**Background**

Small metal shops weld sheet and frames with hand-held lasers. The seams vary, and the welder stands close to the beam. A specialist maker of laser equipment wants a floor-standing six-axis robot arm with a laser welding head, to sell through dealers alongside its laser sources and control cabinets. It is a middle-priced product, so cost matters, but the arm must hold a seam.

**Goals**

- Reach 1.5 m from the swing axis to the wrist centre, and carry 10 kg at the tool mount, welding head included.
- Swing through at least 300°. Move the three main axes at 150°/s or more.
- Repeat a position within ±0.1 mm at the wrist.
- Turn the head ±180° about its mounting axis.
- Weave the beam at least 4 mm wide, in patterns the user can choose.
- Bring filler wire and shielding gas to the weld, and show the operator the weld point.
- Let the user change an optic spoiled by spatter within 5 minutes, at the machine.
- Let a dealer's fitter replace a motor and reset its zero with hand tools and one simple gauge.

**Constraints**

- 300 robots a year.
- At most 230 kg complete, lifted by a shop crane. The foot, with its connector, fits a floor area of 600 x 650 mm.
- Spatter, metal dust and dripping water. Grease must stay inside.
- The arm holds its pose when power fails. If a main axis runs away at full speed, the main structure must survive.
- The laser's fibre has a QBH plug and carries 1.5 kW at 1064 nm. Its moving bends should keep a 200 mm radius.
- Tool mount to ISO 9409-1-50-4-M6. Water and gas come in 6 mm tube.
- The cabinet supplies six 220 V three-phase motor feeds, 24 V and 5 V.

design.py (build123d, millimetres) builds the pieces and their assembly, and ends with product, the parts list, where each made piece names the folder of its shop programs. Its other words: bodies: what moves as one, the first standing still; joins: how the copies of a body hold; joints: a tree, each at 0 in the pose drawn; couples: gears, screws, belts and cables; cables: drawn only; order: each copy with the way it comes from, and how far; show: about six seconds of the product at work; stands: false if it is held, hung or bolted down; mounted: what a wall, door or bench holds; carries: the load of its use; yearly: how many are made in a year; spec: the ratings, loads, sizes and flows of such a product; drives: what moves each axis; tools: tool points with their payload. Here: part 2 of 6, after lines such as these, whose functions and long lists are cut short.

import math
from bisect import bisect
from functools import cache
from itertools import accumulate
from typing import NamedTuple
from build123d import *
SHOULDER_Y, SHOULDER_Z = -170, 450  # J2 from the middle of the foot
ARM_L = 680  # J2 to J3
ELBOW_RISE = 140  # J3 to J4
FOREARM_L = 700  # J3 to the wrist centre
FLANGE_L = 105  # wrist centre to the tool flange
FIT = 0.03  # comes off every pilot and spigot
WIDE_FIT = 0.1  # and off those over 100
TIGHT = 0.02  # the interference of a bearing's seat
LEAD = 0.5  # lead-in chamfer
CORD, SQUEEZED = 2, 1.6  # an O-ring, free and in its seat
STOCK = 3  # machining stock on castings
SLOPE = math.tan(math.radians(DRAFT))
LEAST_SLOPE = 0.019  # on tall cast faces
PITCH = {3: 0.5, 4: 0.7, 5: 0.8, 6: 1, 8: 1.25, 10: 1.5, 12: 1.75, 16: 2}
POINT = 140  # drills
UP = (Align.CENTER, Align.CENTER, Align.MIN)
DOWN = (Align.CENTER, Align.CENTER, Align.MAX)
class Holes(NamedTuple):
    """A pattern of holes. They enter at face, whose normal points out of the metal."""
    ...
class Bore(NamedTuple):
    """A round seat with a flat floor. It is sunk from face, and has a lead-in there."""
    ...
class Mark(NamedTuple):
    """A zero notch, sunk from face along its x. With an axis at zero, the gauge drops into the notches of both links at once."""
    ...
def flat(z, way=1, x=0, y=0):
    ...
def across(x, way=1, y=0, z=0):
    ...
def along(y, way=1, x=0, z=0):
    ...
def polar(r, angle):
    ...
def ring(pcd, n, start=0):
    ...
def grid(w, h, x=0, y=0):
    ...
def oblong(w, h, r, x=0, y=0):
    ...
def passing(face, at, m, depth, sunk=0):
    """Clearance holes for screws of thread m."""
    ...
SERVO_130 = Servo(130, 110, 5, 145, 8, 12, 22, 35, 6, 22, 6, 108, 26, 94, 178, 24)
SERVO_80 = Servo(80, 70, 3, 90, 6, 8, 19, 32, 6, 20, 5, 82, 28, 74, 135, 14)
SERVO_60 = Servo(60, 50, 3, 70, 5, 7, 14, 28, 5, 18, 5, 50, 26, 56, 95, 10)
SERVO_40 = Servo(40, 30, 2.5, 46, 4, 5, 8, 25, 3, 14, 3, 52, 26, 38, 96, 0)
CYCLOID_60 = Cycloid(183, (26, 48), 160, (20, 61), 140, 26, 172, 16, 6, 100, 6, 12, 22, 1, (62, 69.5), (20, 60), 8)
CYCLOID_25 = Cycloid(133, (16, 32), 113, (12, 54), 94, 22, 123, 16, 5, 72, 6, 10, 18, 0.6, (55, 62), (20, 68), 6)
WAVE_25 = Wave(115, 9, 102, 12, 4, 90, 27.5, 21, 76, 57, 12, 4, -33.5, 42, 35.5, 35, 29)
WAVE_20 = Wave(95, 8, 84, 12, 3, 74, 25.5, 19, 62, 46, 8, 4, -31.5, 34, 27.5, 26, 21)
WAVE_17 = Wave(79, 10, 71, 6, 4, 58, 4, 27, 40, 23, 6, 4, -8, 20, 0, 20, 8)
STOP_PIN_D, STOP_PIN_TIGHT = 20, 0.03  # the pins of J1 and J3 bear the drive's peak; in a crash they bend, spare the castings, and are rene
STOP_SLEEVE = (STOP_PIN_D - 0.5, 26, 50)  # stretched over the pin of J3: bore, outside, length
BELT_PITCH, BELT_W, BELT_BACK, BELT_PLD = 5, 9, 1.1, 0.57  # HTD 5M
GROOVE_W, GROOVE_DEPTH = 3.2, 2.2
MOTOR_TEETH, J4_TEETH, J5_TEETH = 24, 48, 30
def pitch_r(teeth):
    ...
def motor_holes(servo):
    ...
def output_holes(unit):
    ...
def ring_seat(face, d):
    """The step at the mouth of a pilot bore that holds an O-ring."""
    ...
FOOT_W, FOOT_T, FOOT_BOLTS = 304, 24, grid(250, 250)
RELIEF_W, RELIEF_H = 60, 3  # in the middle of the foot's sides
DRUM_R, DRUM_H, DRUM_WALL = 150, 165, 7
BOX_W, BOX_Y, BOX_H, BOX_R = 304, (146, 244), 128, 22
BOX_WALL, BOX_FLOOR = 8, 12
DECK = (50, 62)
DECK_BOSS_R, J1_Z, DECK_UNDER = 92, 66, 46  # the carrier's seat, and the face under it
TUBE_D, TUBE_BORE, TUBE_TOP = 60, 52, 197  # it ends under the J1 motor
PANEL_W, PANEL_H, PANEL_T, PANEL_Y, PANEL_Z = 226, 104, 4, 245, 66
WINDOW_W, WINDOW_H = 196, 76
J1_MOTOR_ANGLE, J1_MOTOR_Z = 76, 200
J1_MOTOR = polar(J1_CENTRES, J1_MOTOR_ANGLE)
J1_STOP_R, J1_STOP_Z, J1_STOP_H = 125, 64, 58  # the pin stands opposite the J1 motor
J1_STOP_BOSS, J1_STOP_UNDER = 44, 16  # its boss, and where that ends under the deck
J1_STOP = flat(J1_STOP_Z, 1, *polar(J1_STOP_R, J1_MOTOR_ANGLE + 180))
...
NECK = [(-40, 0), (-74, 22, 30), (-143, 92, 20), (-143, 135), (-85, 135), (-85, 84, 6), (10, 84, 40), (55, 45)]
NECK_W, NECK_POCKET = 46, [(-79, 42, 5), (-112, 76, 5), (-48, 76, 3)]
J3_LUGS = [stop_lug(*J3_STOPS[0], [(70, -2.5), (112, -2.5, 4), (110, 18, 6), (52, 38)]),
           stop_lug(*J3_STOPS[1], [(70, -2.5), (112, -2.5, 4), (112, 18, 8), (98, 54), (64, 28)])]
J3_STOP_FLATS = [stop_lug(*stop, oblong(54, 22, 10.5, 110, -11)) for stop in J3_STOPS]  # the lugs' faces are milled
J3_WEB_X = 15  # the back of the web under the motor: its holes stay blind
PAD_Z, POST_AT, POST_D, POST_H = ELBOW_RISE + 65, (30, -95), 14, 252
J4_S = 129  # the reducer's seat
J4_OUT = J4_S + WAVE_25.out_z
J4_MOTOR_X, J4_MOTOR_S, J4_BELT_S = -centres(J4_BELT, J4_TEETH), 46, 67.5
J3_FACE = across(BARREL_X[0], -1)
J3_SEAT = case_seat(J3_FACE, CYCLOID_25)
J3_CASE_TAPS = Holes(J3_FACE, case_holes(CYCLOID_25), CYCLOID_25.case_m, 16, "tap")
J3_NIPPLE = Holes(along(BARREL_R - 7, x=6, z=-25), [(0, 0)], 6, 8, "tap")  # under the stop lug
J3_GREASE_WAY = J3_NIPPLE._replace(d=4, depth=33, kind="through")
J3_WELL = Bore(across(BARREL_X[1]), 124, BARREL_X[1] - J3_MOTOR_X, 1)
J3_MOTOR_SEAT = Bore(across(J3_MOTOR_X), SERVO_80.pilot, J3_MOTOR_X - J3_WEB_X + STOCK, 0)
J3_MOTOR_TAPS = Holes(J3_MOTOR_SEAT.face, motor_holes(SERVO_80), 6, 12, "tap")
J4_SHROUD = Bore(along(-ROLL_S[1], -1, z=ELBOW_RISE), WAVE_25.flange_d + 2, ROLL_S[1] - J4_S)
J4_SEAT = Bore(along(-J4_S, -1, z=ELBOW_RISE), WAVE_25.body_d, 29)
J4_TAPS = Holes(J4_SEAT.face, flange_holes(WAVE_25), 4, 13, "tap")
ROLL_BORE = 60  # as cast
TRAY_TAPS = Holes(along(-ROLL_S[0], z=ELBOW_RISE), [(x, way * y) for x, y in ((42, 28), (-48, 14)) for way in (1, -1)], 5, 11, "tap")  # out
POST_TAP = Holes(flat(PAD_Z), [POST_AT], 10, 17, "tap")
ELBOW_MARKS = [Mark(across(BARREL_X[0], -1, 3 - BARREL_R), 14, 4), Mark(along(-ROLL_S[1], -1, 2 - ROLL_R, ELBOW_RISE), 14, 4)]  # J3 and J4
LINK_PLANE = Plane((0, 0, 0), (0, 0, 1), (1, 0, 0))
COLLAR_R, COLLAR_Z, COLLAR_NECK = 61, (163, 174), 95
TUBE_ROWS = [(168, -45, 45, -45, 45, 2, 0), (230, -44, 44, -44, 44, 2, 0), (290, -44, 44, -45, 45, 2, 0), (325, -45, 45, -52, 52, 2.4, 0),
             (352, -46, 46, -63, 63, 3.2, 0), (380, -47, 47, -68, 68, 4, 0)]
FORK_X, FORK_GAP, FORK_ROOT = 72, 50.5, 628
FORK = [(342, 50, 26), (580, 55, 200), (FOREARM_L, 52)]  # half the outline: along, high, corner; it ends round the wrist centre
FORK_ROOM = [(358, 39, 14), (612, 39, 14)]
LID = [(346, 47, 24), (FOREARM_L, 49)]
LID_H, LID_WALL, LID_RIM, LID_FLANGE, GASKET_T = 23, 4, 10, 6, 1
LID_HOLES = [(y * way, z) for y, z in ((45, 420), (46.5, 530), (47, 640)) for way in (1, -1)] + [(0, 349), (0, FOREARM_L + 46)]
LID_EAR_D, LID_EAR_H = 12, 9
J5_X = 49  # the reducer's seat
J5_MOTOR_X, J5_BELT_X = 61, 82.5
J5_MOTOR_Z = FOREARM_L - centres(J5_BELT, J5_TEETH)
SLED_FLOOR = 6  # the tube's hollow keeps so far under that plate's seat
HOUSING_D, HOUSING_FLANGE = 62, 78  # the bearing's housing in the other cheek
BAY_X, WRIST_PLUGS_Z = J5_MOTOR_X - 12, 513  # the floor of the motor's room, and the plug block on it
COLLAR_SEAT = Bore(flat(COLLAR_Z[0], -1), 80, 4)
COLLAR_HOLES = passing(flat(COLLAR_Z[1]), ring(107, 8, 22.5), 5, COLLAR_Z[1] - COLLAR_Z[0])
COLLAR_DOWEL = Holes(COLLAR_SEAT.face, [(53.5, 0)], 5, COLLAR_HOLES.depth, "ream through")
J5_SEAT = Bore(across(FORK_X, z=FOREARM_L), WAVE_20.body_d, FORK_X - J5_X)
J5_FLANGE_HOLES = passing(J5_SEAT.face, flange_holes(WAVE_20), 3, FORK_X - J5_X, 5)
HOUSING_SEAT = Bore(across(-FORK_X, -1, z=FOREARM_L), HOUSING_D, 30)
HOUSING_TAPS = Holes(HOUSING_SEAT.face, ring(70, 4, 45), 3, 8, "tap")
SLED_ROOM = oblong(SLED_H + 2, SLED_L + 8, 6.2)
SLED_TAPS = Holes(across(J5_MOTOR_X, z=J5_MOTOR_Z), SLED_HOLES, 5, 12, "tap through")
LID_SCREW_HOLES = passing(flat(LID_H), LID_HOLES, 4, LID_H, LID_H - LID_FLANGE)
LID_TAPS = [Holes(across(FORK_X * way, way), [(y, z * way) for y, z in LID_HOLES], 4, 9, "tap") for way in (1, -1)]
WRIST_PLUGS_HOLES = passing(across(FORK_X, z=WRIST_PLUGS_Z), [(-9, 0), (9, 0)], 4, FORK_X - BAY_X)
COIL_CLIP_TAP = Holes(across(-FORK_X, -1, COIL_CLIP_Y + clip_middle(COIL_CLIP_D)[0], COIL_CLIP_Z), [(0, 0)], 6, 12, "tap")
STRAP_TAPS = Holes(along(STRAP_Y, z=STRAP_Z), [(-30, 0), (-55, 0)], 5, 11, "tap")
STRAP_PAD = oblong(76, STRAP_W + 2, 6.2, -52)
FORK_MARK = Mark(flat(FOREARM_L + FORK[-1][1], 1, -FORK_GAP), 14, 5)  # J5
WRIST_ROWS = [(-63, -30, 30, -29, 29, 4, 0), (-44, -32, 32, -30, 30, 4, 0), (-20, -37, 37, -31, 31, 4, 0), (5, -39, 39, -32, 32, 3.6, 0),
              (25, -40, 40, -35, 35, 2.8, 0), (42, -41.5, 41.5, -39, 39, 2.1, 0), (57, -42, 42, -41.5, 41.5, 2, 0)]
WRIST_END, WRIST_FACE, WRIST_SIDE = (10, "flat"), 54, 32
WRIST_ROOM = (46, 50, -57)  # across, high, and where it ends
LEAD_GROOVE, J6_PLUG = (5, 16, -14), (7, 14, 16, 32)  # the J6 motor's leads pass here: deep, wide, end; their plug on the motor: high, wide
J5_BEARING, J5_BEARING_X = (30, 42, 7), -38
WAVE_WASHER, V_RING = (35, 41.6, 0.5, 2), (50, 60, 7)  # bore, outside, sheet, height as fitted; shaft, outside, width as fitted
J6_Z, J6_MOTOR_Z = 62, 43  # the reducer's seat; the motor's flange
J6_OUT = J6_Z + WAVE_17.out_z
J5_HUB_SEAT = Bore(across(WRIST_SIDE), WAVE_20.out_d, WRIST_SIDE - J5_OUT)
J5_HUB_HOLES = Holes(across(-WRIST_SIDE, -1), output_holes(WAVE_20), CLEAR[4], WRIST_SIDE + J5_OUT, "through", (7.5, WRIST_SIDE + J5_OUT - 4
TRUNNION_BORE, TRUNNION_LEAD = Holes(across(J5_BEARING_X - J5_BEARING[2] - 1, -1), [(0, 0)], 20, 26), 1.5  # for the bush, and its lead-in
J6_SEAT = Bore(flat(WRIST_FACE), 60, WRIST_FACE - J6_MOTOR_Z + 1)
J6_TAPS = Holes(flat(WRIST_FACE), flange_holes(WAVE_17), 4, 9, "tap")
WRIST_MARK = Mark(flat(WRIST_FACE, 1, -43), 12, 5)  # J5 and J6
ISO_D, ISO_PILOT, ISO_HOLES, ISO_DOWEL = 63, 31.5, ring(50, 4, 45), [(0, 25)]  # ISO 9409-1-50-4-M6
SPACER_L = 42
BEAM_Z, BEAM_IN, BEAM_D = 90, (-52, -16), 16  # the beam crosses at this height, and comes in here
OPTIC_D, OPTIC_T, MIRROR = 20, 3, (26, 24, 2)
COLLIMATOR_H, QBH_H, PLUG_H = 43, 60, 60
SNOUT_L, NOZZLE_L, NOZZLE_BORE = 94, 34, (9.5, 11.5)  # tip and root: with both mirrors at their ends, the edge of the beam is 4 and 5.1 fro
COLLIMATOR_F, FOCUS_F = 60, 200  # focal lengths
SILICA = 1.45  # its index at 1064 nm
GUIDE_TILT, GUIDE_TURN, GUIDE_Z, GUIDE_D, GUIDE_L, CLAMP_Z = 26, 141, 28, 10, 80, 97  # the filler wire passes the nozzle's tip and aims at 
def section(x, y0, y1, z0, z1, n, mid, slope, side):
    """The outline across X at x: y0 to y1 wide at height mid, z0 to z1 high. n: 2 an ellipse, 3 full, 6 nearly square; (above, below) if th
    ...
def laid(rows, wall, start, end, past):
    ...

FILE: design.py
def body(rows, wall=0.0, start=None, end=None, side=0, past=1.0, draft=1.5, at=Plane.XY):
    """A smooth solid along X through rows (x, y0, y1, z0, z1, n, mid); n and mid may be left off; mid = z0 (a flat bottom) is for solid bodies with square or dome ends only.
    start, end: (depth, "dome", "y", "z" or "flat") closes that end inside the first or last x, round or with an edge radius, and the next row lies further in than depth; None cuts it square and leaves it open.
    With wall: the room inside, which runs past an open end. side: 1 or -1 gives only what lies above or below mid; a room then reaches 1 past it, so that a half shell is the one less the other. at: where X, Y and Z lie."""
    rows = [(*r[:6], r[6] - side * bool(wall)) for r in laid(rows, wall, start, end, past)]
    near = [(rows[max(k - 1, 0)], rows[min(k + 1, len(rows) - 1)]) for k in range(len(rows))]
    steep = [min(math.hypot(1, max(abs(b[1] - a[1]), abs(b[2] - a[2])) / (b[0] - a[0])), 4) for a, b in near]
    return Solid.make_loft([at * section(*r, math.tan(math.radians(draft)) * s, side) for r, s in zip(rows, steep)])


# ---------------------------------------------------------------- features that many pieces share
def outline(points, on=Plane.XY):
    """A face through points (x, y), or (x, y, radius) where the corner is rounded."""
    face = Face(Wire.make_polygon([p[:2] for p in points]))
    for x, y, *radius in points:
        if radius and radius[0]:
            face = face.fillet_2d(radius[0], [min(face.vertices(), key=lambda v: math.hypot(v.X - x, v.Y - y))])
    return on * (face if face.normal_at().Z > 0 else -face)


def corners(profile):
    """A turned section (diameter, z), or (diameter, z, chamfer), as points (radius, z) with the chamfers cut."""
    spots, out = [Vector(p[0] / 2, p[1]) for p in profile], []
    for k, (p, here) in enumerate(zip(profile, spots)):
        near = (spots[k - 1], spots[(k + 1) % len(spots)])
        out += [here + (n - here).normalized() * p[2] for n in near] if len(p) > 2 and p[2] else [here]
    return [(p.X, p.Y) for p in out]


def turned(profile):
    """The half section of a turned piece, to be revolved about z."""
    return outline(corners(profile), Plane.XZ)


def spun(profile, on=Plane.XY):
    return on * Solid.revolve(turned(profile), 360, Axis.Z)


def drafted(points, on, height, inward=SLOPE):
    """A prism on an outline that narrows by inward for each millimetre of its height."""
    spots = [Vector(*p[:2]) for p in points]
    sense = math.copysign(1, sum(a.cross(b).Z for a, b in zip(spots, spots[1:] + spots[:1])))
    step, top = inward * abs(height), []
    for k, (p, here) in enumerate(zip(points, spots)):
        a, b = (here - spots[k - 1]).normalized(), (spots[(k + 1) % len(spots)] - here).normalized()
        way = Vector(-a.Y - b.Y, a.X + b.X) * (sense * step / (1 + a.dot(b)))
        top.append((here.X + way.X, here.Y + way.Y, *(max(r - step * sense * math.copysign(1, a.cross(b).Z), 0.5) for r in p[2:])))
    return Solid.make_loft([outline(points, on).outer_wire(), outline(top, on.offset(height)).outer_wire()], ruled=True)


def boss(on, d, height, edge=0):
    """A round cast boss with its draft: d at the top, rising from the plane."""
    top = [(0, 0), (d / 2 + SLOPE * height, 0), (d / 2, height, edge), (0, height)]
    return on * Solid.revolve(outline(top, Plane.XZ), 360, Axis.Z)


def draft_end(z, inward):
    """Drafts a flat end of a casting that is parted on x = 0."""
    for way in (1, -1):
        split(bisect_by=Plane((0, 0, z), z_dir=(-way * SLOPE, 0, inward)))


def hole_sizes(holes):
    """The drill for a pattern, and how deep its full diameter goes."""
    pitch = holes.pitch or PITCH.get(holes.d, 0)
    d = round(holes.d - pitch * ("tap" in holes.kind) - 0.2 * ("ream" in holes.kind), 1)
    return d, holes.depth + {"tap": 3 * pitch, "ream": 1}.get(holes.kind, 0)


def drill(*patterns):
    for holes in patterns:
        d, deep = hole_sizes(holes)
        sunk = [(holes.sink[0], 2), (holes.sink[0], -holes.sink[1]), (holes.d, -holes.sink[1])] if holes.sink else [(holes.d, 0.5)]
        if "through" in holes.kind:
            rest = [(holes.d, -deep - 0.5), (0, -deep - 0.5)]
        else:
            rest = [(holes.d, -holes.depth), (d, -holes.depth)] * (d < holes.d) + [(d, -deep), (0, -deep - d / 2 / math.tan(math.radians(POINT / 2)))]
        tool = spun([(0, sunk[0][1]), *sunk, *rest])
        add([holes.face * (Pos(*p) * tool) for p in holes.at], mode=Mode.SUBTRACT)


def bore(*seats):
    for seat in seats:
        mouth = [(seat.d + 2 * seat.lead, STOCK + 1), (seat.d + 2 * seat.lead, 0), (seat.d, -seat.lead)] if seat.lead else [(seat.d, STOCK + 1)]
        add(spun([(0, STOCK + 1), *mouth, (seat.d, -seat.depth), (0, -seat.depth)], seat.face), mode=Mode.SUBTRACT)


def ring_groove(face, d):
    """For an O-ring of bore d, in a flat face."""
    add(spun([(d, 1), (d + 5.4, 1), (d + 5.4, -SQUEEZED), (d, -SQUEEZED)], face), mode=Mode.SUBTRACT)


def skim(face, points, high=2 * STOCK):
    """Machines a flat: all that stands above face within the outline goes."""
    add(Solid.extrude(outline(points, face), face.z_dir * high), mode=Mode.SUBTRACT)


def spot(face, d, high=2 * STOCK):
    add(Solid.make_cylinder(d / 2, high, face), mode=Mode.SUBTRACT)


def notch(*marks):
    for mark in marks:
        skim(mark.face.offset(-mark.depth), mark.slot, mark.depth + STOCK)


def between(table, x):
    """A smooth value from a table of (x, value)."""
    x = min(max(x, table[0][0]), table[-1][0])
    k = min(bisect([p[0] for p in table], x), len(table) - 1)
    (x0, a), (x1, b) = table[k - 1 : k + 1]
    rate = lambda i: 0 if i in (0, len(table) - 1) else (table[i + 1][1] - table[i - 1][1]) / (table[i + 1][0] - table[i - 1][0])
    t, h = (x - x0) / (x1 - x0), x1 - x0
    return (1 + 2 * t) * (1 - t) ** 2 * a + t * (1 - t) ** 2 * h * rate(k - 1) + t * t * (3 - 2 * t) * b + t * t * (t - 1) * h * rate(k)


# ---------------------------------------------------------------- castings: each as it is poured, then as it is machined
@cache
def base_room():
    """The cored room of the connector box, its way to the cable tube, and its window."""
    with BuildPart() as room:
        extrude(outline(oblong(BOX_W - 2 * BOX_WALL, BOX_Y[1] - BOX_Y[0] - 2 * BOX_WALL, BOX_R - BOX_WALL, 0, sum(BOX_Y) / 2), flat(BOX_FLOOR)), BOX_H - BOX_WALL - BOX_FLOOR)
        fillet(room.edges().filter_by(Plane.XY), 4)
        extrude(outline(oblong(110, 33, 8, 0, -29.5), along(112)), 56)
        extrude(outline(oblong(WINDOW_W, WINDOW_H, 10), along(BOX_Y[1] - 20, z=PANEL_Z)), 50)
    return room.part


@cache
def base_casting(cored=True):
    inside = DRUM_R - DRUM_WALL - 4
    drum = [(27, DECK_UNDER - STOCK), (DECK_BOSS_R - 8, DECK_UNDER - STOCK, 2), (DECK_BOSS_R, DECK[0], 4), (inside - 1, DECK[0], 6), (inside + 1, -STOCK),
            (DRUM_R, -STOCK), (DRUM_R - 4, DRUM_H, 3), (inside + 1, DRUM_H, 3), (inside - 1.5, DECK[1], 6), (DECK_BOSS_R + 1, DECK[1], 4),
            (DECK_BOSS_R, J1_Z + 8), (77, J1_Z + 8), (76, J1_Z + STOCK), (28.5, J1_Z + STOCK)]
    with BuildPart() as base:
        add(drafted(oblong(FOOT_W + 1, FOOT_W + 1, 8), flat(-STOCK), FOOT_T + STOCK))
        fillet(base.faces().sort_by(Axis.Z)[-1].edges(), 2)
        box = drafted(oblong(BOX_W + 2, BOX_Y[1] - BOX_Y[0] + 2, BOX_R, 0, sum(BOX_Y) / 2), flat(-STOCK), BOX_H + STOCK, LEAST_SLOPE)
        add(box.fillet(6, box.faces().sort_by(Axis.Z)[-1].edges()))
        add(drafted(oblong(150, 50, 6, 0, BOX_Y[0] - 8), flat(-STOCK), BOX_H + STOCK))
        add(drafted(oblong(PANEL_W + 12, 20, 3, 0, PANEL_Y + STOCK - 8), flat(-STOCK), PANEL_Z + PANEL_H / 2 + 5, LEAST_SLOPE))
        with Locations((0, 0, -STOCK)):
            Cylinder(DRUM_R - 7.5, DRUM_H, align=UP, mode=Mode.SUBTRACT)
        revolve(outline(drum, Plane.XZ), Axis.Z)
        add([drafted(oblong(22, 14, 5, math.hypot(x, y) + 4), flat(DECK[0] + 2).rotated((0, 0, math.degrees(math.atan2(y, x)))), -DECK[0] - 2) for x, y in COVER_TAPS.at])  # lugs for the cover
        add(boss(J1_STOP_DRIFT.face.offset(J1_STOP_UNDER - DECK[0] - 2), J1_STOP_BOSS, DECK[0] + 2 - J1_STOP_UNDER, 4))
        add(boss(J1_STOP.offset(DECK[1] - 2 - J1_STOP_Z), J1_STOP_BOSS - 6, J1_STOP_Z + 4 - DECK[1], 2))
        if cored:
            add(base_room(), mode=Mode.SUBTRACT)
    return base.part


def make_base():
    with BuildPart() as base:
        add(base_casting())
        skim(flat(0, -1), grid(2 * FOOT_W, 2 * FOOT_W))
        spot(flat(DECK_UNDER, -1), 2 * DECK_BOSS_R)
        spot(CARRIER_SEAT.face, 2 * DECK_BOSS_R + 8)
        spot(J1_STOP, STOP_PIN_D + 3)
        skim(PANEL_TAPS.face, grid(BOX_W, 2 * BOX_H))
        skim(flat(RELIEF_H, -1), grid(2 * FOOT_W, RELIEF_W))
        skim(flat(RELIEF_H, -1, y=-FOOT_W / 2), grid(RELIEF_W, 40))
        bore(COVER_SEAT, CARRIER_SEAT, TUBE_SEAT, ring_seat(TUBE_SEAT.face, TUBE_D))
        drill(FOOT_HOLES, FOOT_DOWELS, CARRIER_HOLES, CARRIER_DOWEL, TUBE_TAPS, COVER_TAPS, PANEL_TAPS, J1_STOP_SEAT, J1_STOP_DRIFT, BASE_CLIP_TAP, EARTH_TAP, *WEEPS)
        notch(BASE_MARK)
    return base.part


def turret_body(wall=0):
    """The turret's cup, or with a wall the room in it: round, with a bulge behind and a spout under the shoulder."""
    wires = []
    for z in (*range(TURRET_Z, TURRET_PARTING + 28, 7), *range(TURRET_PARTING + 28, SPOUT[-1][0] + 10, 14)):
        points, t = [], min((z - TURRET_Z) / (TURRET_PARTING - TURRET_Z), 1)
        for angle in range(0, 360, 10):
            off = lambda middle: abs((angle - middle + 180) % 360 - 180)
            bulge = BULGE * t**3 * (10 - 15 * t + 6 * t * t) * between([(22, 1), (78, 0)], off(BULGE_ANGLE))
            lean = between([(0, 1), (30, 0.55), (80, 0)], off(262))
            swell = 1 + lean * (between(SPOUT_WALL, z) / TURRET_WALL - 1)
            thick = wall * swell * math.hypot(1, lean * (between(SPOUT, z + 1) - between(SPOUT, z)))
            points.append((*polar(TURRET_R - 0.02 * abs(z - TURRET_PARTING) + bulge + lean * between(SPOUT, z) - thick, angle), z))
        wires.append(Wire([Edge.make_spline(points[18:] + points[:18], periodic=True, parameters=list(range(37)))]))
    return Solid.make_loft(wires)


@cache
def turret_casting():
    side = Plane((0, 0, 0), (*polar(1, RIM_ANGLE), 0), (*polar(1, RIM_ANGLE - 90), 0))
    with BuildPart() as upright:
        extrude(outline(UPRIGHT, across(UPRIGHT_X[0] - 2)), UPRIGHT_X[1] - UPRIGHT_X[0] + 2)
    with BuildPart() as sky:
        with BuildSketch(side):
            with BuildLine():
                Spline(RIM)
                Polyline(RIM[-1], (260, RIM[-1][1] - 3), (260, 480), (-320, 480), (-320, RIM[0][1] + 5), RIM[0])
            make_face()
        extrude(amount=300, both=True)
        add(upright.part, mode=Mode.SUBTRACT)
    with BuildPart() as room:
        add(turret_body(TURRET_WALL))
        with Locations((0, 0, TURRET_FLOOR)):
            Box(600, 600, 30, align=DOWN, mode=Mode.SUBTRACT)
        add(upright.part, mode=Mode.SUBTRACT)
    with BuildPart() as turret:
        add(turret_body())
        for y, x in zip(RIB_Y, RIB_OUT):
            rib = outline([(150, RIB_Z[0] - 6), (x - 1, RIB_Z[0], 6), (x, TURRET_PARTING), (x - 2, RIB_Z[1] - 6, 10), (150, RIB_Z[1] + 14)], along(y + RIB_W, -1))
            flanks = [drafted(grid(100, RIB_W, 170, y), flat(TURRET_PARTING), high) for high in (100, -30)]
            add(Solid.extrude(rib, (0, -2 * RIB_W, 0)) & (flanks[0] + flanks[1]))
        add(drafted(oblong(70, 44, 16, LUG_X + 35, LUG_Y), flat(TURRET_PARTING), LUG_Z[1] + 2 - TURRET_PARTING))
        add(drafted(oblong(70, 44, 16, LUG_X + 35, LUG_Y), flat(TURRET_PARTING), LUG_Z[0] - TURRET_PARTING, 0.5))
        add(room.part, mode=Mode.SUBTRACT)
        add(sky.part, mode=Mode.SUBTRACT)
        extrude(outline([(UPRIGHT_X[0] - 1.5, SHELF_Z, 10), (UPRIGHT_X[0] - 1.5, 500), (-260, 500), (-260, SHELF_Z)], along(300, -1)), 600, mode=Mode.SUBTRACT)
        add(spun([(0, RING_X[0] - STOCK), (2 * RING_R, RING_X[0] - STOCK), (2 * RING_R, RING_X[1] + STOCK, 3), (0, RING_X[1] + STOCK)], across(0, 1, SHOULDER_Y, SHOULDER_Z)))
        spot(J2_FACE.offset(STOCK), MOTOR_FLANGE_D + 6, 150)
        skim(flat(SHOULDER_Z - RING_R - 15), SPOUT_LIP, 40)
        wide, narrow = J2_FLANGE_SEAT.d - 2 * STOCK, MOTOR_SPIGOT - 2 * STOCK
        add(spun([(0, -44), (wide, -44), (wide, -STOCK), (narrow, -STOCK), (narrow, 46), (0, 46)], across(J2_CASE_X, 1, SHOULDER_Y, SHOULDER_Z)), mode=Mode.SUBTRACT)
        add(boss(J2_NIPPLE.face.offset(-18), 16, 20))
        add(boss(EYE_TAPS[2].face.offset(-12), EYE_BOSS, 14))
        for lug in J2_LUGS:
            extrude(outline(lug, across(J2_LUG_X, 1, SHOULDER_Y, SHOULDER_Z)), J2_LUG_W / 2, both=True)
        for lug, z in ((J1_LUG, J1_LUG_Z), (J1_LUG_WEB, CASE_Z + 1)):
            add(drafted(lug, flat(z), TURRET_Z + 2 - z, -SLOPE))
        add(boss(flat(TURRET_Z + 2, -1), 2 * BOSS_R - 2, TURRET_Z + 2 + STOCK - CASE_Z))
        add(boss(flat(TURRET_Z + 2, -1, *J1_MOTOR), PINION_BOSS - 1, 40, 4))
        add(boss(flat(TURRET_FLOOR - 2), 104, NECK_Z + 2 - TURRET_FLOOR, 3))
        add(drafted(oblong(SERVO_130.frame + 2, SERVO_130.frame + 2, 22, *J1_MOTOR), flat(TURRET_FLOOR - 2), J1_MOTOR_Z + 2 + STOCK - TURRET_FLOOR))
        for r, angle, top in ((EYE_R, EYE_ANGLE, EYE_Z + 2), (SHELF_EYE_R, SHELF_EYE_ANGLE, SHELF_Z - 0.5)):
            eye = drafted(oblong(2 * EYE_BOSS, EYE_BOSS + 4, 12, r + EYE_BOSS / 2 - 2), flat(TURRET_FLOOR - 2).rotated((0, 0, angle)), top + 2 - TURRET_FLOOR, LEAST_SLOPE)
            add(eye & turret_body(TURRET_WALL / 2))
        add(boss(flat(CASE_Z - STOCK - 1), GEAR_ROOM_D - 6, GEAR_ROOM_Z + 1 - CASE_Z, 3), mode=Mode.SUBTRACT)
    return turret.part

def make_turret():
    with BuildPart() as turret:
        add(turret_casting())
        spot(CASE_SEAT.face, 2 * BOSS_R)
        bore(CASE_SEAT, ring_seat(CASE_SEAT.face, CASE_SEAT.d), Bore(CASE_SEAT.face, GEAR_ROOM_D, GEAR_ROOM_Z - CASE_Z, 0), J1_BEARING_SEAT, J1_RELIEF, J1_SEAL_SEAT, J1_NECK)
        skim(J1_MOTOR_FACE, J1_MOTOR_PAD)
        bore(J1_MOTOR_SEAT, ring_seat(J1_MOTOR_FACE, SERVO_130.pilot), J1_PINION_ROOM)
        for taps, d in zip(EYE_TAPS, EYE_SPOTS):
            spot(taps.face, d, 26)
        skim(LUG_FACE, LUG_PAD)
        skim(across(LUG_END, -1, LUG_Y, TURRET_PARTING), grid(80, 80))
        spot(J2_NIPPLE.face, 20)
        spot(J2_FLANGE_SEAT.face, 2 * RING_R + 8)
        skim(OUTLET.face, OUTLET_PAD)
        spot(J2_FACE, MOTOR_FLANGE_D + 2)
        bore(J2_FLANGE_SEAT, J2_SEAT, J2_GEAR_ROOM, ring_seat(J2_FACE, MOTOR_SPIGOT))
        drill(DRAINS, CASE_TAPS, J1_MOTOR_TAPS, *EYE_TAPS, LUG_TAP, J2_CASE_TAPS, J2_FLANGE_TAPS, OUTLET, OUTLET_TAPS, TURRET_CLIP_TAP)
        drill(J1_NIPPLE, J1_VENT, J2_NIPPLE, J2_GREASE_WAY, TURRET_EARTH_TAP)
        notch(*TURRET_MARKS)
    return turret.part


@cache
def arm_room(prints=1):
    """The lower arm's cored hollow, with its two ports."""
    first, *rows, last = [r for r in laid(ARM_ROWS, 0, None, None, 0) if ARM_HOLLOW[0] + 20 < r[0] < ARM_HOLLOW[1] - 20]
    rows = [(first[0] - 20, *first[1:]), *rows, (last[0] + 20, *last[1:])]
    with BuildPart() as room:
        add(body(rows, ARM_WALL, (ARM_WALL + 14, "flat"), (ARM_WALL + 14, "flat"), at=ARM_PLANE))
        extrude(outline(oblong(60, HORN_RIB[1], 8, HORN_RIB[0] + 30, HORN_R + 4), along(0, -1)), 100, both=True, mode=Mode.SUBTRACT)
        add(boss(across(J3_STOP_X, -1, z=ARM_L - J3_STOP_R), J3_STOP_BOSS - 2, J3_STOP_SEAT.depth + 10, 6), mode=Mode.SUBTRACT)
        for x, y, z, _ in ARM_PORTS:
            add(Solid.make_cylinder(PORT_PAD / 2 - 2, 30, along(y - 17, x=x, z=z)), mode=Mode.SUBTRACT)
            add(Solid.make_cylinder(PORT_D / 2, y + STOCK + prints - 20, along(20, x=x, z=z)))
    return room.part


@cache
def arm_casting(cored=True):
    with BuildPart() as arm:
        add(body(ARM_ROWS, at=ARM_PLANE, **ARM_ENDS))
        for (z, x), d in zip(((0, ARM_PADS[0]), (ARM_L, ARM_PADS[1])), (CYCLOID_60.hub_d + 22, CYCLOID_25.hub_d + 16)):
            add(spun([(0, -12), (d + 8, -12), (d, STOCK), (0, STOCK)], across(x, z=z)))
        add([drafted(HORN, along(0, -1), way * HORN_T / 2) for way in (1, -1)])
        add(boss(J3_STOP_SEAT.face.offset(-14), J3_STOP_BOSS, 14 + STOCK))
        for x, y, z, _ in ARM_PORTS:
            add(boss(along(y - 26, x=x, z=z), PORT_PAD, 26 + STOCK))
        if cored:
            add(arm_room(), mode=Mode.SUBTRACT)
    return arm.part


def make_lower_arm():
    with BuildPart() as arm:
        add(arm_casting())
        for seat in (J2_HUB_SEAT, J3_HUB_SEAT):
            spot(seat.face, seat.d + 30)
        for face in (HORN_TIP, J3_STOP_SEAT.face):
            spot(face, J3_STOP_BOSS + 4)
        length, d = PORT_FLAT
        for _, y, z, _ in ARM_PORTS:
            extrude(outline(oblong(2 * d, length, d / 2, y + d, z), across(-200)), 200, mode=Mode.SUBTRACT)
        bore(J2_HUB_SEAT, J3_HUB_SEAT, J3_STOP_SEAT, J2_DISH, J3_DISH)
        drill(J2_HUB_HOLES, J3_HUB_HOLES, *HUB_DOWELS, *HUB_PLUGS, *PORT_TAPS, BUFFER_TAPS[0], ARM_EARTH_TAP)
        notch(*ARM_MARKS)
    return arm.part


@cache
def elbow_casting(cored=True):
    x0, x1 = BARREL_X[0] - STOCK, BARREL_X[1] + STOCK
    barrel = [(33, J3_WEB_X), (50, J3_WEB_X, 5), (51, 0), (J3_SEAT.d / 2 - STOCK, x0), (BARREL_R - 1.3, x0), (BARREL_R, 0), (BARREL_R - 1.6, x1), (59.5, x1), (58.5, J3_MOTOR_X + STOCK), (33.5, J3_MOTOR_X + STOCK)]
    with BuildPart() as elbow:
        add([drafted(lug, across(0), -NECK_W) for lug in J3_LUGS])
        for way in (1, -1):
            add(drafted(NECK, across(0), way * NECK_W))
            add(drafted(NECK_POCKET, across(way * (NECK_W + 1)), -way * 24, 0.06), mode=Mode.SUBTRACT)
        add(Solid.make_cylinder(BARREL_R - 6, 200, across(-100)), mode=Mode.SUBTRACT)
        add(across(0) * Solid.revolve(outline(barrel, Plane.XZ), 360, Axis.Z))
        add(spun([(0, ROLL_S[0] - STOCK), (2 * ROLL_R, ROLL_S[0] - STOCK, 2), (2 * ROLL_R, ROLL_S[1] + STOCK), (0, ROLL_S[1] + STOCK)], along(0, -1, z=ELBOW_RISE)))
        for way in (1, -1):
            add(drafted(oblong(40, 30, 6, POST_AT[1] - 2, PAD_Z + STOCK - 14), across(0), way * 40))
        if cored:
            add(elbow_room(), mode=Mode.SUBTRACT)
    return elbow.part


def elbow_room(prints=1):
    """The cored bore along J4."""
    s0, s1 = ROLL_S[0] - STOCK - prints, ROLL_S[1] + STOCK + prints
    steps = [(0, s0), (ROLL_BORE, s0), (ROLL_BORE, J4_S - 26), (J4_SEAT.d - 6, J4_S - 26), (J4_SEAT.d - 6, J4_S + STOCK), (J4_SHROUD.d - 6, J4_S + STOCK), (J4_SHROUD.d - 6, s1), (0, s1)]
    return spun(steps, along(0, -1, z=ELBOW_RISE))


def make_elbow_housing():
    with BuildPart() as elbow:
        add(elbow_casting())
        spot(J3_FACE, 2 * BARREL_R + 6)
        spot(J3_WELL.face, 2 * BARREL_R + 6)
        spot(J4_SHROUD.face, 2 * ROLL_R + 6)
        skim(TRAY_TAPS.face, [(-70, -70), (70, -70), (70, 55), (-70, 55)])
        skim(flat(PAD_Z, 1, 0, POST_AT[1]), grid(100, 60))
        spot(J3_NIPPLE.face, 14)
        for cut in J3_STOP_FLATS:
            pocket(across(1), cut, NECK_W + 2)
        bore(J3_SEAT, J3_WELL, J3_MOTOR_SEAT, ring_seat(J3_MOTOR_SEAT.face, SERVO_80.pilot), J4_SHROUD, J4_SEAT)
        drill(J3_CASE_TAPS, J3_MOTOR_TAPS, J4_TAPS, TRAY_TAPS, POST_TAP, J3_NIPPLE, J3_GREASE_WAY)
        notch(*ELBOW_MARKS)
    return elbow.part


def fork_outline(half, inset=0):
    """The side view of the fork or its cover, as points (y, z): it ends in a round about the wrist centre."""
    *rear, (z, r) = half
    upper = [(y - inset, s + inset * (k == 0), max(corner - inset, 2)) for k, (s, y, corner) in enumerate(rear)]
    upper.append((r - inset, z + r - inset, r - inset - 1))
    return upper + [(-y, s, corner) for y, s, corner in upper[::-1]]


@cache
def forearm_room(prints=1):
    """The cored hollow: the tube, and the motor's room with its two windows."""
    (z0, h, r), (z1, _, _) = FORK_ROOM
    with BuildPart() as room:
        add(body(TUBE_ROWS, 6.5, past=9, at=LINK_PLANE))
        split(bisect_by=across(J5_MOTOR_X - SLED_FLOOR, -1))
        extrude(outline(oblong(2 * h, z1 - z0, r, 0, (z0 + z1) / 2), across(BAY_X)), -(BAY_X + FORK_X + STOCK + prints))
        extrude(outline(oblong(SERVO_60.frame + 6, SERVO_60.frame + 14, 6, 0, J5_MOTOR_Z), across(0)), FORK_X + STOCK + prints)
        extrude(outline(oblong(2 * h - 8, 84, r, 0, z1 - 46), across(0)), FORK_X + STOCK + prints)
    return room.part


def fork_gap(high=70):
    with BuildPart() as gap:
        extrude(outline([(-FORK_GAP, FORK_ROOT, 12), (FORK_GAP, FORK_ROOT, 12), (FORK_GAP, 790), (-FORK_GAP, 790)], along(high, -1)), 2 * high)
        add(spun([(0, 0), (WAVE_20.flange_d + 1, 0), (WAVE_20.flange_d + 1, 6), (0, 6)], across(J5_X - 2, z=FOREARM_L)), mode=Mode.SUBTRACT)
    return gap.part


@cache
def forearm_casting(cored=True):
    collar = [(0, COLLAR_Z[0] - STOCK - 1), (COLLAR_R, COLLAR_Z[0] - STOCK - 1), (COLLAR_R, COLLAR_Z[1] + 1.5, 2), (0, COLLAR_Z[1] + 4)]
    with BuildPart() as forearm:
        for way in (1, -1):
            add(drafted(fork_outline(FORK, -1), across(0), way * (FORK_X + STOCK), LEAST_SLOPE))
        add(body(TUBE_ROWS, at=LINK_PLANE))
        revolve(outline(collar, Plane.XZ), Axis.Z)
        draft_end(COLLAR_Z[0] - STOCK - 0.9, 1)
        if cored:
            add(forearm_room(), mode=Mode.SUBTRACT)
            add(fork_gap(), mode=Mode.SUBTRACT)
    return forearm.part


def make_forearm():
    with BuildPart() as forearm:
        add(forearm_casting())
        for taps in LID_TAPS:
            skim(taps.face, grid(130, 1600))
        spot(COLLAR_SEAT.face, 2 * COLLAR_R + 6)
        add(spun([(COLLAR_NECK, 0), (150, 0), (150, 8), (COLLAR_NECK, 8)], COLLAR_HOLES.face), mode=Mode.SUBTRACT)
        spot(across(J5_X, -1, z=FOREARM_L), WAVE_20.flange_d + 5)
        skim(SLED_TAPS.face, SLED_ROOM, 20)
        skim(STRAP_TAPS.face, STRAP_PAD)
        bore(COLLAR_SEAT, J5_SEAT, HOUSING_SEAT)
        drill(COLLAR_HOLES, COLLAR_DOWEL, J5_FLANGE_HOLES, HOUSING_TAPS, SLED_TAPS, *LID_TAPS, WRIST_PLUGS_HOLES, COIL_CLIP_TAP, STRAP_TAPS)
        notch(FORK_MARK)
    return forearm.part


def cover_room():
    room = drafted(fork_outline(LID, LID_RIM - 1), flat(-3), LID_H + 3 - LID_WALL, 0.03)
    return room.fillet(3, room.faces().sort_by(Axis.Z)[-1].edges())


@cache
def cover_casting(cored=True):
    """z points away from the fork; y runs along the forearm."""
    with BuildPart() as cover:
        crown = drafted(fork_outline(LID, 1), flat(-2), LID_H + 2, 0.06)
        add(crown.fillet(13, crown.faces().sort_by(Axis.Z)[-1].edges()))
        flange = drafted(fork_outline(LID, -0.5), flat(-2), LID_FLANGE + 2)
        add(flange.fillet(1, flange.faces().sort_by(Axis.Z)[-1].edges()))
        add([boss(flat(-2, 1, *at), LID_EAR_D - 0.5, LID_EAR_H + 2, 1) for at in LID_HOLES])
        if cored:
            add(cover_room(), mode=Mode.SUBTRACT)
    return cover.part


def make_forearm_cover():
    with BuildPart() as cover:
        add(cover_casting())
        skim(flat(0, -1), grid(130, 1600))
        drill(LID_SCREW_HOLES)
    return cover.part


def wrist_room(prints=1):
    (w, h, z), (deep, wide, end) = WRIST_ROOM, LEAD_GROOVE
    with BuildPart() as room:
        extrude(outline(oblong(w, h, 5), flat(z)), J6_MOTOR_Z + 2 - z)
        fillet(room.faces().sort_by(Axis.Z)[0].edges(), 3)
        extrude(outline(oblong(2 * deep, wide, 3, -w / 2), flat(end)), J6_MOTOR_Z + 2 - end)
        add(Solid.make_cylinder(J6_SEAT.d / 2 - 2.5, 10 + STOCK + prints, flat(WRIST_FACE - 10)))
    return room.part


@cache
def wrist_casting(cored=True):
    with BuildPart() as wrist:
        add(body(WRIST_ROWS, start=WRIST_END, at=LINK_PLANE))
        draft_end(WRIST_ROWS[0][0] + 0.2, 1)
        draft_end(WRIST_ROWS[-1][0] - 0.2, -1)
        for way in (1, -1):
            add(boss(across(15 * way, way), 68, WRIST_SIDE + 2.5 - 15))
        add(boss(across(-WRIST_SIDE, -1), J5_BEARING[0] + 9, -TRUNNION_BORE.face.origin.X + 2 - WRIST_SIDE))
        if cored:
            add(wrist_room(), mode=Mode.SUBTRACT)
    return wrist.part


def make_wrist_body():
    tip, d = -TRUNNION_BORE.face.origin.X, J5_BEARING[0] + TIGHT
    trunnion = [(0, tip), (d, tip, LEAD), (d, -J5_BEARING_X), (d + 3.5, -J5_BEARING_X), (d + 3.5, WRIST_SIDE), (77, WRIST_SIDE), (77, 60), (0, 60)]
    with BuildPart() as wrist:
        add(wrist_casting())
        spot(J6_SEAT.face, 100)
        spot(J5_HUB_SEAT.face, WAVE_20.body_d + 3, 20)
        add(spun(trunnion, across(0, -1)), mode=Mode.SUBTRACT)
        bore(J6_SEAT, J5_HUB_SEAT, Bore(TRUNNION_BORE.face, TRUNNION_BORE.d, 2, TRUNNION_LEAD))
        drill(J5_HUB_HOLES, TRUNNION_BORE, J6_TAPS)
        notch(WRIST_MARK)
    return wrist.part


# ---------------------------------------------------------------- turned pieces: sections as (diameter, z, chamfer)
TUBE_FLANGE = 5
CABLE_TUBE = [(TUBE_BORE, -TUBE_FLANGE, 1), (88, -TUBE_FLANGE, LEAD), (88, 0, LEAD), (TUBE_D - FIT, 0), (TUBE_D - FIT, TUBE_TOP - DECK_UNDER - 5),
              (TUBE_D - 4, TUBE_TOP - DECK_UNDER), (TUBE_BORE, TUBE_TOP - DECK_UNDER, 1)]
TUBE_HOLES = passing(flat(-TUBE_FLANGE, -1), TUBE_TAPS.at, 4, TUBE_FLANGE)

STOP_SHANK = STOP_PIN_D + STOP_PIN_TIGHT
J1_STOP_PIN = [(0, -J1_STOP_SEAT.depth), (STOP_SHANK, -J1_STOP_SEAT.depth, 1), (STOP_SHANK, J1_STOP_H, 1), (0, J1_STOP_H)]
J3_STOP_PIN = [(0, -J3_STOP_SEAT.depth), (STOP_SHANK, -J3_STOP_SEAT.depth, 1), (STOP_SHANK, STOP_SLEEVE[2]), (STOP_PIN_D + 2, STOP_SLEEVE[2]),
               (STOP_PIN_D + 2, STOP_SLEEVE[2] + 3, 1), (0, STOP_SLEEVE[2] + 3)]  # its head keeps the sleeve on

MOTOR_FLANGE_L, MOTOR_FLANGE_T, MOTOR_FLANGE_FLATS = J2_MOTOR_X - RING_X[1], 10, SERVO_130.frame + 4
MOTOR_FLANGE = [(SERVO_130.pilot, -4, LEAD), (MOTOR_SPIGOT - WIDE_FIT, -4, 1), (MOTOR_SPIGOT - WIDE_FIT, 0), (MOTOR_FLANGE_D, 0, LEAD), (MOTOR_FLANGE_D, MOTOR_FLANGE_T, 1.5),
                (162, MOTOR_FLANGE_T), (162, MOTOR_FLANGE_L, 1.5), (SERVO_130.pilot + 5.4, MOTOR_FLANGE_L), (SERVO_130.pilot + 5.4, MOTOR_FLANGE_L - SQUEEZED),
                (SERVO_130.pilot, MOTOR_FLANGE_L - SQUEEZED, LEAD)]
MOTOR_FLANGE_HOLES = passing(flat(MOTOR_FLANGE_T), J2_FLANGE_TAPS.at, 6, MOTOR_FLANGE_T)
MOTOR_FLANGE_TAPS = Holes(flat(MOTOR_FLANGE_L), motor_holes(SERVO_130), 8, 16, "tap")

J4_FLANGE_L, LINER_D, LINER_COLLAR = COLLAR_Z[0] - J4_OUT, 27, (43, 3)
J4_FLANGE = [(WAVE_25.out_d, -2, LEAD), (2 * COLLAR_R, -2, 1), (2 * COLLAR_R, J4_FLANGE_L, 1), (COLLAR_SEAT.d - FIT, J4_FLANGE_L), (COLLAR_SEAT.d - FIT, J4_FLANGE_L + 3.5, LEAD),
             (LINER_D, J4_FLANGE_L + 3.5, LEAD), (LINER_D, LINER_COLLAR[1], LEAD), LINER_COLLAR, (LINER_COLLAR[0], 0), (WAVE_25.out_d, 0)]
J4_FLANGE_HOLES = passing(flat(J4_FLANGE_L + 3.5), output_holes(WAVE_25), 4, J4_FLANGE_L + 3.5, 6.5)
J4_FLANGE_TAPS = Holes(flat(J4_FLANGE_L), COLLAR_HOLES.at, 5, J4_FLANGE_L + 2, "tap through")
J4_FLANGE_DOWEL = Holes(J4_FLANGE_TAPS.face, COLLAR_DOWEL.at, COLLAR_DOWEL.d, J4_FLANGE_TAPS.depth, "ream through")
J4_FLANGE_MARK = Mark(flat(J4_FLANGE_L, 1, -COLLAR_R - 1), 12, J4_FLANGE_L + 2.3)  # J4
LINER_L = 92  # behind its collar, which is shut in between the reducer and the flange
LINER = [(22, -LINER_L, 0.8), (LINER_D - 0.6, -LINER_L, LEAD), (LINER_D - 0.6, 0), (LINER_COLLAR[0] - 0.4, 0), (LINER_COLLAR[0] - 0.4, LINER_COLLAR[1] - 0.1),
         (LINER_D - 0.15, LINER_COLLAR[1] - 0.1), (LINER_D - 0.15, J4_FLANGE_L + 6, LEAD), (22, J4_FLANGE_L + 6, 1)]


def pulley_d(teeth):
    return 2 * (pitch_r(teeth) - BELT_PLD)


J4_INPUT, J5_INPUT, PULLEY_W = J4_S + WAVE_25.in_z, J5_X - WAVE_20.in_z, 10
J4_RIM = J4_INPUT - J4_BELT_S - PULLEY_W / 2
J4_PULLEY = [(WAVE_25.in_d, -3, LEAD), (52, -3, LEAD), (52, J4_RIM), (pulley_d(J4_TEETH), J4_RIM, 0.3), (pulley_d(J4_TEETH), J4_RIM + PULLEY_W, 0.3),
             (43, J4_RIM + PULLEY_W, LEAD), (43, 5), (WAVE_25.bore, 5), (WAVE_25.bore, 0), (WAVE_25.in_d, 0)]
J4_PULLEY_HOLES = passing(flat(5), ring(WAVE_25.in_pcd, 6), 3, 5)
J5_RIM = J5_BELT_X - J5_INPUT - PULLEY_W / 2
J5_PULLEY = [(WAVE_20.in_d, J5_RIM, LEAD), (pulley_d(J5_TEETH), J5_RIM, 0.3), (pulley_d(J5_TEETH), J5_RIM + PULLEY_W, 0.3), (35, J5_RIM + PULLEY_W, LEAD),
             (35, 3.5), (WAVE_20.bore, 3.5), (WAVE_20.bore, 0), (WAVE_20.in_d, 0)]
J5_PULLEY_HOLES = passing(flat(3.5), ring(WAVE_20.in_pcd, 6), 3, 3.5)

HOUSING_L, HOUSING_STEP = FORK_X - WRIST_SIDE - 2, FORK_X - WRIST_SIDE - V_RING[2]  # its nose carries the V-ring
HOUSING_SHOULDER = FORK_X + J5_BEARING_X - J5_BEARING[2] - WAVE_WASHER[3]  # the outer ring slides, and a wave washer loads it
BEARING_HOUSING = [(J5_BEARING[1] + FIT, -HOUSING_L, LEAD), (V_RING[0], -HOUSING_L, LEAD), (V_RING[0], -HOUSING_STEP), (HOUSING_D - FIT, -HOUSING_STEP, LEAD), (HOUSING_D - FIT, 0),
                   (HOUSING_FLANGE, 0), (HOUSING_FLANGE, 3, LEAD), (36, 3, 3), (36, -HOUSING_SHOULDER), (J5_BEARING[1] + FIT, -HOUSING_SHOULDER)]
HOUSING_HOLES = passing(flat(3), HOUSING_TAPS.at, 3, 3)

J6_RING_T, J6_NOSE = J6_Z - WRIST_FACE, J6_MOTOR_Z - WRIST_FACE
J6_FLOOR = J6_RING_T - WAVE_17.depth - SQUEEZED  # three O-rings shut the grease in: on this floor, on the motor's flange and on the reducer's output
J6_MOTOR_RING, J6_OUTPUT_RING = (flat(J6_NOSE, -1), 33), (flat(0, -1), 11)
J6_FLANGE = [(SERVO_40.pilot, J6_NOSE, LEAD), (J6_SEAT.d - FIT, J6_NOSE, LEAD), (J6_SEAT.d - FIT, 0), (83, 0, LEAD), (83, J6_RING_T, 1), (WAVE_17.body_d, J6_RING_T, LEAD),
             (WAVE_17.body_d, J6_FLOOR), (SERVO_40.pilot, J6_FLOOR)]
J6_FLANGE_HOLES = passing(flat(J6_RING_T), J6_TAPS.at, 4, J6_RING_T)
J6_MOTOR_TAPS = Holes(flat(J6_NOSE, -1), motor_holes(SERVO_40), 4, 8.5, "tap")

TOOL_T, TOOL_WEB = FLANGE_L - J6_OUT, 5.5  # over the screws' heads the recess keeps the 6 that ISO 9409-1 asks
TOOL_FLANGE = [(WAVE_17.out_d, -2, LEAD), (ISO_D - FIT, -2, LEAD), (ISO_D - FIT, TOOL_T, LEAD), (ISO_PILOT, TOOL_T, LEAD), (ISO_PILOT, TOOL_WEB), (0, TOOL_WEB), (0, 0), (WAVE_17.out_d, 0)]
J6_FILLER = Holes(flat(TOOL_WEB), [(0, 0)], 8, TOOL_WEB, "tap through", pitch=1)  # J6 is greased through it, and a plug shuts it
TOOL_FLANGE_HOLES = passing(flat(TOOL_WEB), output_holes(WAVE_17), 4, TOOL_WEB)
TOOL_TAPS = Holes(flat(TOOL_T), ISO_HOLES, 6, TOOL_T + 2, "tap through")
TOOL_DOWEL = Holes(flat(TOOL_T), ISO_DOWEL, 6, 8, "ream")
TOOL_MARK = Mark(flat(TOOL_T, 1, -ISO_D / 2 - 1), 12, TOOL_T + 2.3)  # J6
SPACER = [(20, -5.5, LEAD), (ISO_PILOT - FIT, -5.5, LEAD), (ISO_PILOT - FIT, 0), (ISO_D, 0, LEAD), (ISO_D, SPACER_L, LEAD), (ISO_PILOT - FIT, SPACER_L),
          (ISO_PILOT - FIT, SPACER_L + 4, LEAD), (20, SPACER_L + 4, LEAD)]
SPACER_HOLES = passing(flat(SPACER_L), ISO_HOLES, 6, SPACER_L)
SPACER_DOWEL = Holes(flat(SPACER_L), ISO_DOWEL, 6, SPACER_L, "ream through")


def lens_crown(focal):
    """How far the crown of a plano-convex lens stands out."""
    return (BEAM_D / 2) ** 2 / (2 * (SILICA - 1) * focal)


def stud(d, pitch, length):
    """The section of a male thread that stands on z = 0, with its relief: from the shoulder to the tip."""
    root = round(d - 1.6 * pitch, 1)
    return [(root, 0), (root, 2 * pitch), (d, 2 * pitch), (d, length, 0.8 * pitch)]


POST_STUD, SNOUT_STUD, NOZZLE_STUD, COLLIMATOR_STUD = (10, 1.5, 15), (24, 1, 8), (16, 1, 8), (24, 1, 7)  # diameter, pitch, length
POST = [(0, -POST_H), (POST_D, -POST_H, 1.5), (POST_D, 0, LEAD), *stud(*POST_STUD), (0, POST_STUD[2])]
SNOUT = [(NOZZLE_STUD[0], -SNOUT_L, LEAD), (19.5, -SNOUT_L), (27, 13 - SNOUT_L), (27, -18), (40, -4), (40, 0, LEAD), *stud(*SNOUT_STUD), (BEAM_D, SNOUT_STUD[2], LEAD),
         (BEAM_D, -68), (NOZZLE_STUD[0] - 1, -68.2), (NOZZLE_STUD[0] - 1, 10 - SNOUT_L), (NOZZLE_STUD[0], 10 - SNOUT_L)]
NOZZLE_COLLAR, NOZZLE_FLATS, NOZZLE_STEP = (18, 8), 16, -20  # across and long; for a spanner; where the bore narrows
NOZZLE = [(NOZZLE_BORE[0], -NOZZLE_L), (NOZZLE_BORE[0] + 2, -NOZZLE_L), (15, -NOZZLE_COLLAR[1] - 1.5), (NOZZLE_COLLAR[0], -NOZZLE_COLLAR[1]), (NOZZLE_COLLAR[0], 0), *stud(*NOZZLE_STUD),
          (NOZZLE_BORE[1], NOZZLE_STUD[2]), (NOZZLE_BORE[1], NOZZLE_STEP), (NOZZLE_BORE[0], NOZZLE_STEP - 0.36)]
OPTIC_CORD, OPTIC_SQUEEZED = 1.5, 1.2  # the O-rings on the optics
PRESS_D, PRESS_T = 23, 1.5  # it holds an optic on its seat in a drawer, and carries the O-ring on its neck
LENS_SEAT, FOCUS_FLOOR, FOCUS_BORE, FOCUS_RING_H = 7, 12.5, 27, 8
LENS_THREAD, LENS_THREAD_END, LENS_CORE_END = (22, 0.5), 9.2, 8.2  # a retaining ring M22 x 0.5 screws down on the collimating lens
LENS_RING_BORE, LENS_RING_T, LENS_RING_SLOT = 18, 2, (1, 0.6)  # the slots for its key: wide and deep
LENS_TOP, LENS_CORE = LENS_SEAT + OPTIC_T, LENS_THREAD[0] - LENS_THREAD[1]
FIBRE_TIP = LENS_SEAT - lens_crown(COLLIMATOR_F) + COLLIMATOR_F + (2 * OPTIC_T + lens_crown(COLLIMATOR_F)) * (1 - 1 / SILICA)  # the glass of lens and window moves the focus out
COLLIMATOR_D, COLLIMATOR_L = 36, COLLIMATOR_H - FOCUS_RING_H - 1
COLLIMATOR = [(FOCUS_BORE, -COLLIMATOR_L, 1), (COLLIMATOR_D, -COLLIMATOR_L, LEAD), (COLLIMATOR_D, 0, LEAD), *stud(*COLLIMATOR_STUD), (BEAM_D, COLLIMATOR_STUD[2], LEAD), (BEAM_D, -LENS_SEAT),
              (OPTIC_D + 0.1, -LENS_SEAT), (OPTIC_D + 0.1, -LENS_CORE_END), (LENS_CORE, -LENS_CORE_END), (LENS_CORE, -LENS_THREAD_END),
              (LENS_THREAD[0], -LENS_THREAD_END), (LENS_THREAD[0], -FOCUS_FLOOR, LEAD), (FOCUS_BORE, -FOCUS_FLOOR)]
# The sleeve carries the fibre's socket and slides in the tube. The ring sets its height, 11 mm of focus a turn and 16 each way;
# a set screw on its flat keeps it captive, stops it turning and locks it
FOCUS_THREAD, FOCUS_TRAVEL, FOCUS_FLAT = (30, 1), 1.5, 1
FOCUS_COLLAR, FOCUS_SEAL = COLLIMATOR_L + FOCUS_TRAVEL, (25, 27.7)
FOCUS_GRUB = Holes(along(COLLIMATOR_D / 2, z=-20), [(0, 0)], 4, (COLLIMATOR_D - FOCUS_BORE) / 2 + FOCUS_FLAT, "tap through")
FOCUS_FLAT_FACE = along(FOCUS_FLAT - FOCUS_BORE / 2, -1, z=-FOCUS_GRUB.face.origin.Z)
QBH_THREAD, QBH_NOSE = (24, 1, 8), 11  # the socket's nose presses the O-ring and the window onto their seat
UPPER_WINDOW = COLLIMATOR_H - QBH_NOSE - OPTIC_SQUEEZED - OPTIC_T
FOCUS_SLEEVE = [(17, 14.5), (FOCUS_BORE - FIT, 14.5, LEAD), (FOCUS_BORE - FIT, FOCUS_SEAL[0]), *((FOCUS_BORE - 2 * SQUEEZED, z) for z in FOCUS_SEAL), (FOCUS_BORE - FIT, FOCUS_SEAL[1]),
                (FOCUS_BORE - FIT, FOCUS_COLLAR), (FOCUS_THREAD[0], FOCUS_COLLAR, LEAD), (FOCUS_THREAD[0], COLLIMATOR_H, LEAD), (QBH_THREAD[0], COLLIMATOR_H, LEAD),
                (QBH_THREAD[0], COLLIMATOR_H - 9), (23, COLLIMATOR_H - 9), (23, COLLIMATOR_H - QBH_NOSE), (OPTIC_D + 0.1, COLLIMATOR_H - QBH_NOSE, 0.3), (OPTIC_D + 0.1, UPPER_WINDOW), (17, UPPER_WINDOW)]
FOCUS_RING = [(FOCUS_THREAD[0], 0), (COLLIMATOR_D, 0, LEAD), (COLLIMATOR_D, FOCUS_RING_H, LEAD), (FOCUS_THREAD[0], FOCUS_RING_H)]  # knurled
PRESS_RING = [(17, 0), (PRESS_D + 0.08, 0, 0.3), (PRESS_D + 0.08, PRESS_T), (19.3, PRESS_T), (19.3, PRESS_T + 1), (17, PRESS_T + 1)]
WIRE_GUIDE = [(2, 0), (3.6, 0), (GUIDE_D, 32), (GUIDE_D, GUIDE_L, LEAD), (6, GUIDE_L), (6, GUIDE_L - 7), (5, GUIDE_L - 7), (5, 22), (2, 21.45)]
BUNDLE_RING = (54, 88, 32)  # bore, outside, length: the bundle has 24 of play
BELL_R, BUNDLE_RING_FLAT = 18, 41  # the bore opens to both ends in one arc; the flat that the strap lies on
BELL_MOUTH = BUNDLE_RING[0] + 2 * (BELL_R - math.sqrt(BELL_R**2 - (BUNDLE_RING[2] / 2) ** 2))
BUNDLE_RING_BLANK = [(k * BUNDLE_RING[1], way * BUNDLE_RING[2] / 2, 2 * k) for k, way in ((0, -1), (1, -1), (1, 1), (0, 1))]
BUNDLE_RING_TAPS = Holes(along(BUNDLE_RING_FLAT), [(-11, 0), (11, 0)], 5, 11, "tap")


def make_base_stop_pin():
    with BuildPart() as pin:
        revolve(turned(J1_STOP_PIN), Axis.Z)
    return pin.part


def make_elbow_stop_pin():
    with BuildPart() as pin:
        revolve(turned(J3_STOP_PIN), Axis.Z)
    return pin.part


def make_cable_tube():
    with BuildPart() as tube:
        revolve(turned(CABLE_TUBE), Axis.Z)
        drill(TUBE_HOLES)
    return tube.part


def make_shoulder_motor_flange():
    with BuildPart() as flange:
        revolve(turned(MOTOR_FLANGE), Axis.Z)
        for turn in range(0, 360, 90):  # the hub is square, as the motor is
            skim(flat(MOTOR_FLANGE_T).rotated((0, 0, turn)), grid(20, MOTOR_FLANGE_D, MOTOR_FLANGE_FLATS / 2 + 10), MOTOR_FLANGE_L)
        drill(MOTOR_FLANGE_HOLES, MOTOR_FLANGE_TAPS)
    return flange.part


def make_roll_flange():
    with BuildPart() as flange:
        revolve(turned(J4_FLANGE), Axis.Z)
        drill(J4_FLANGE_HOLES, J4_FLANGE_TAPS, J4_FLANGE_DOWEL)
        notch(J4_FLANGE_MARK)
    return flange.part


def make_cable_liner():
    with BuildPart() as liner:
        revolve(turned(LINER), Axis.Z)
    return liner.part


def grooves(teeth, z):
    """Cuts the round grooves of an HTD pulley, from z upward."""
    middle = pulley_d(teeth) / 2 - GROOVE_DEPTH + GROOVE_W / 2
    groove = Solid.extrude(outline([(middle - GROOVE_W / 2, -GROOVE_W / 2, GROOVE_W / 2 - 0.05), (middle + 3, -GROOVE_W / 2), (middle + 3, GROOVE_W / 2),
                                    (middle - GROOVE_W / 2, GROOVE_W / 2, GROOVE_W / 2 - 0.05)], flat(z)), (0, 0, PULLEY_W))
    add([Rot(0, 0, 360 * k / teeth) * groove for k in range(teeth)], mode=Mode.SUBTRACT)


def make_roll_pulley():
    with BuildPart() as pulley:
        revolve(turned(J4_PULLEY), Axis.Z)
        grooves(J4_TEETH, J4_RIM)
        drill(J4_PULLEY_HOLES)
    return pulley.part


def make_bend_pulley():
    with BuildPart() as pulley:
        revolve(turned(J5_PULLEY), Axis.Z)
        grooves(J5_TEETH, J5_RIM)
        drill(J5_PULLEY_HOLES)
    return pulley.part


def make_bearing_housing():
    with BuildPart() as housing:
        revolve(turned(BEARING_HOUSING), Axis.Z)
        drill(HOUSING_HOLES)
    return housing.part


def make_wrist_motor_flange():
    with BuildPart() as flange:
        revolve(turned(J6_FLANGE), Axis.Z)
        drill(J6_FLANGE_HOLES, J6_MOTOR_TAPS)
        ring_groove(*J6_MOTOR_RING)
    return flange.part


def make_tool_flange():
    with BuildPart() as flange:
        revolve(turned(TOOL_FLANGE), Axis.Z)
        drill(TOOL_FLANGE_HOLES, TOOL_TAPS, TOOL_DOWEL, J6_FILLER)
        ring_groove(*J6_OUTPUT_RING)
        notch(TOOL_MARK)
    return flange.part


def make_tool_spacer():
    with BuildPart() as spacer:
        revolve(turned(SPACER), Axis.Z)
        drill(SPACER_HOLES, SPACER_DOWEL)
    return spacer.part


POST_FLATS = (12, 6, 18)  # for a spanner: across, from, to


def make_cable_post():
    af, low, high = POST_FLATS
    with BuildPart() as post:
        revolve(turned(POST), Axis.Z)
        for way in (1, -1):
            skim(across(way * af / 2, way), grid(20, high - low, 0, -way * (low + high) / 2))
    return post.part


def make_nozzle_tube():
    with BuildPart() as tube:
        revolve(turned(SNOUT), Axis.Z)
    return tube.part


def make_nozzle():
    with BuildPart() as nozzle:
        revolve(turned(NOZZLE), Axis.Z)
        for way in (1, -1):
            skim(across(way * NOZZLE_FLATS / 2, way), grid(20, 2 * NOZZLE_L))
    return nozzle.part


def make_collimator_tube():
    with BuildPart() as tube:
        revolve(turned(COLLIMATOR), Axis.Z)
        drill(FOCUS_GRUB)
    return tube.part


def make_focus_sleeve():
    with BuildPart() as sleeve:
        revolve(turned(FOCUS_SLEEVE), Axis.Z)
        skim(FOCUS_FLAT_FACE, grid(FOCUS_BORE, FOCUS_GRUB.d + 2 * FOCUS_TRAVEL))
    return sleeve.part
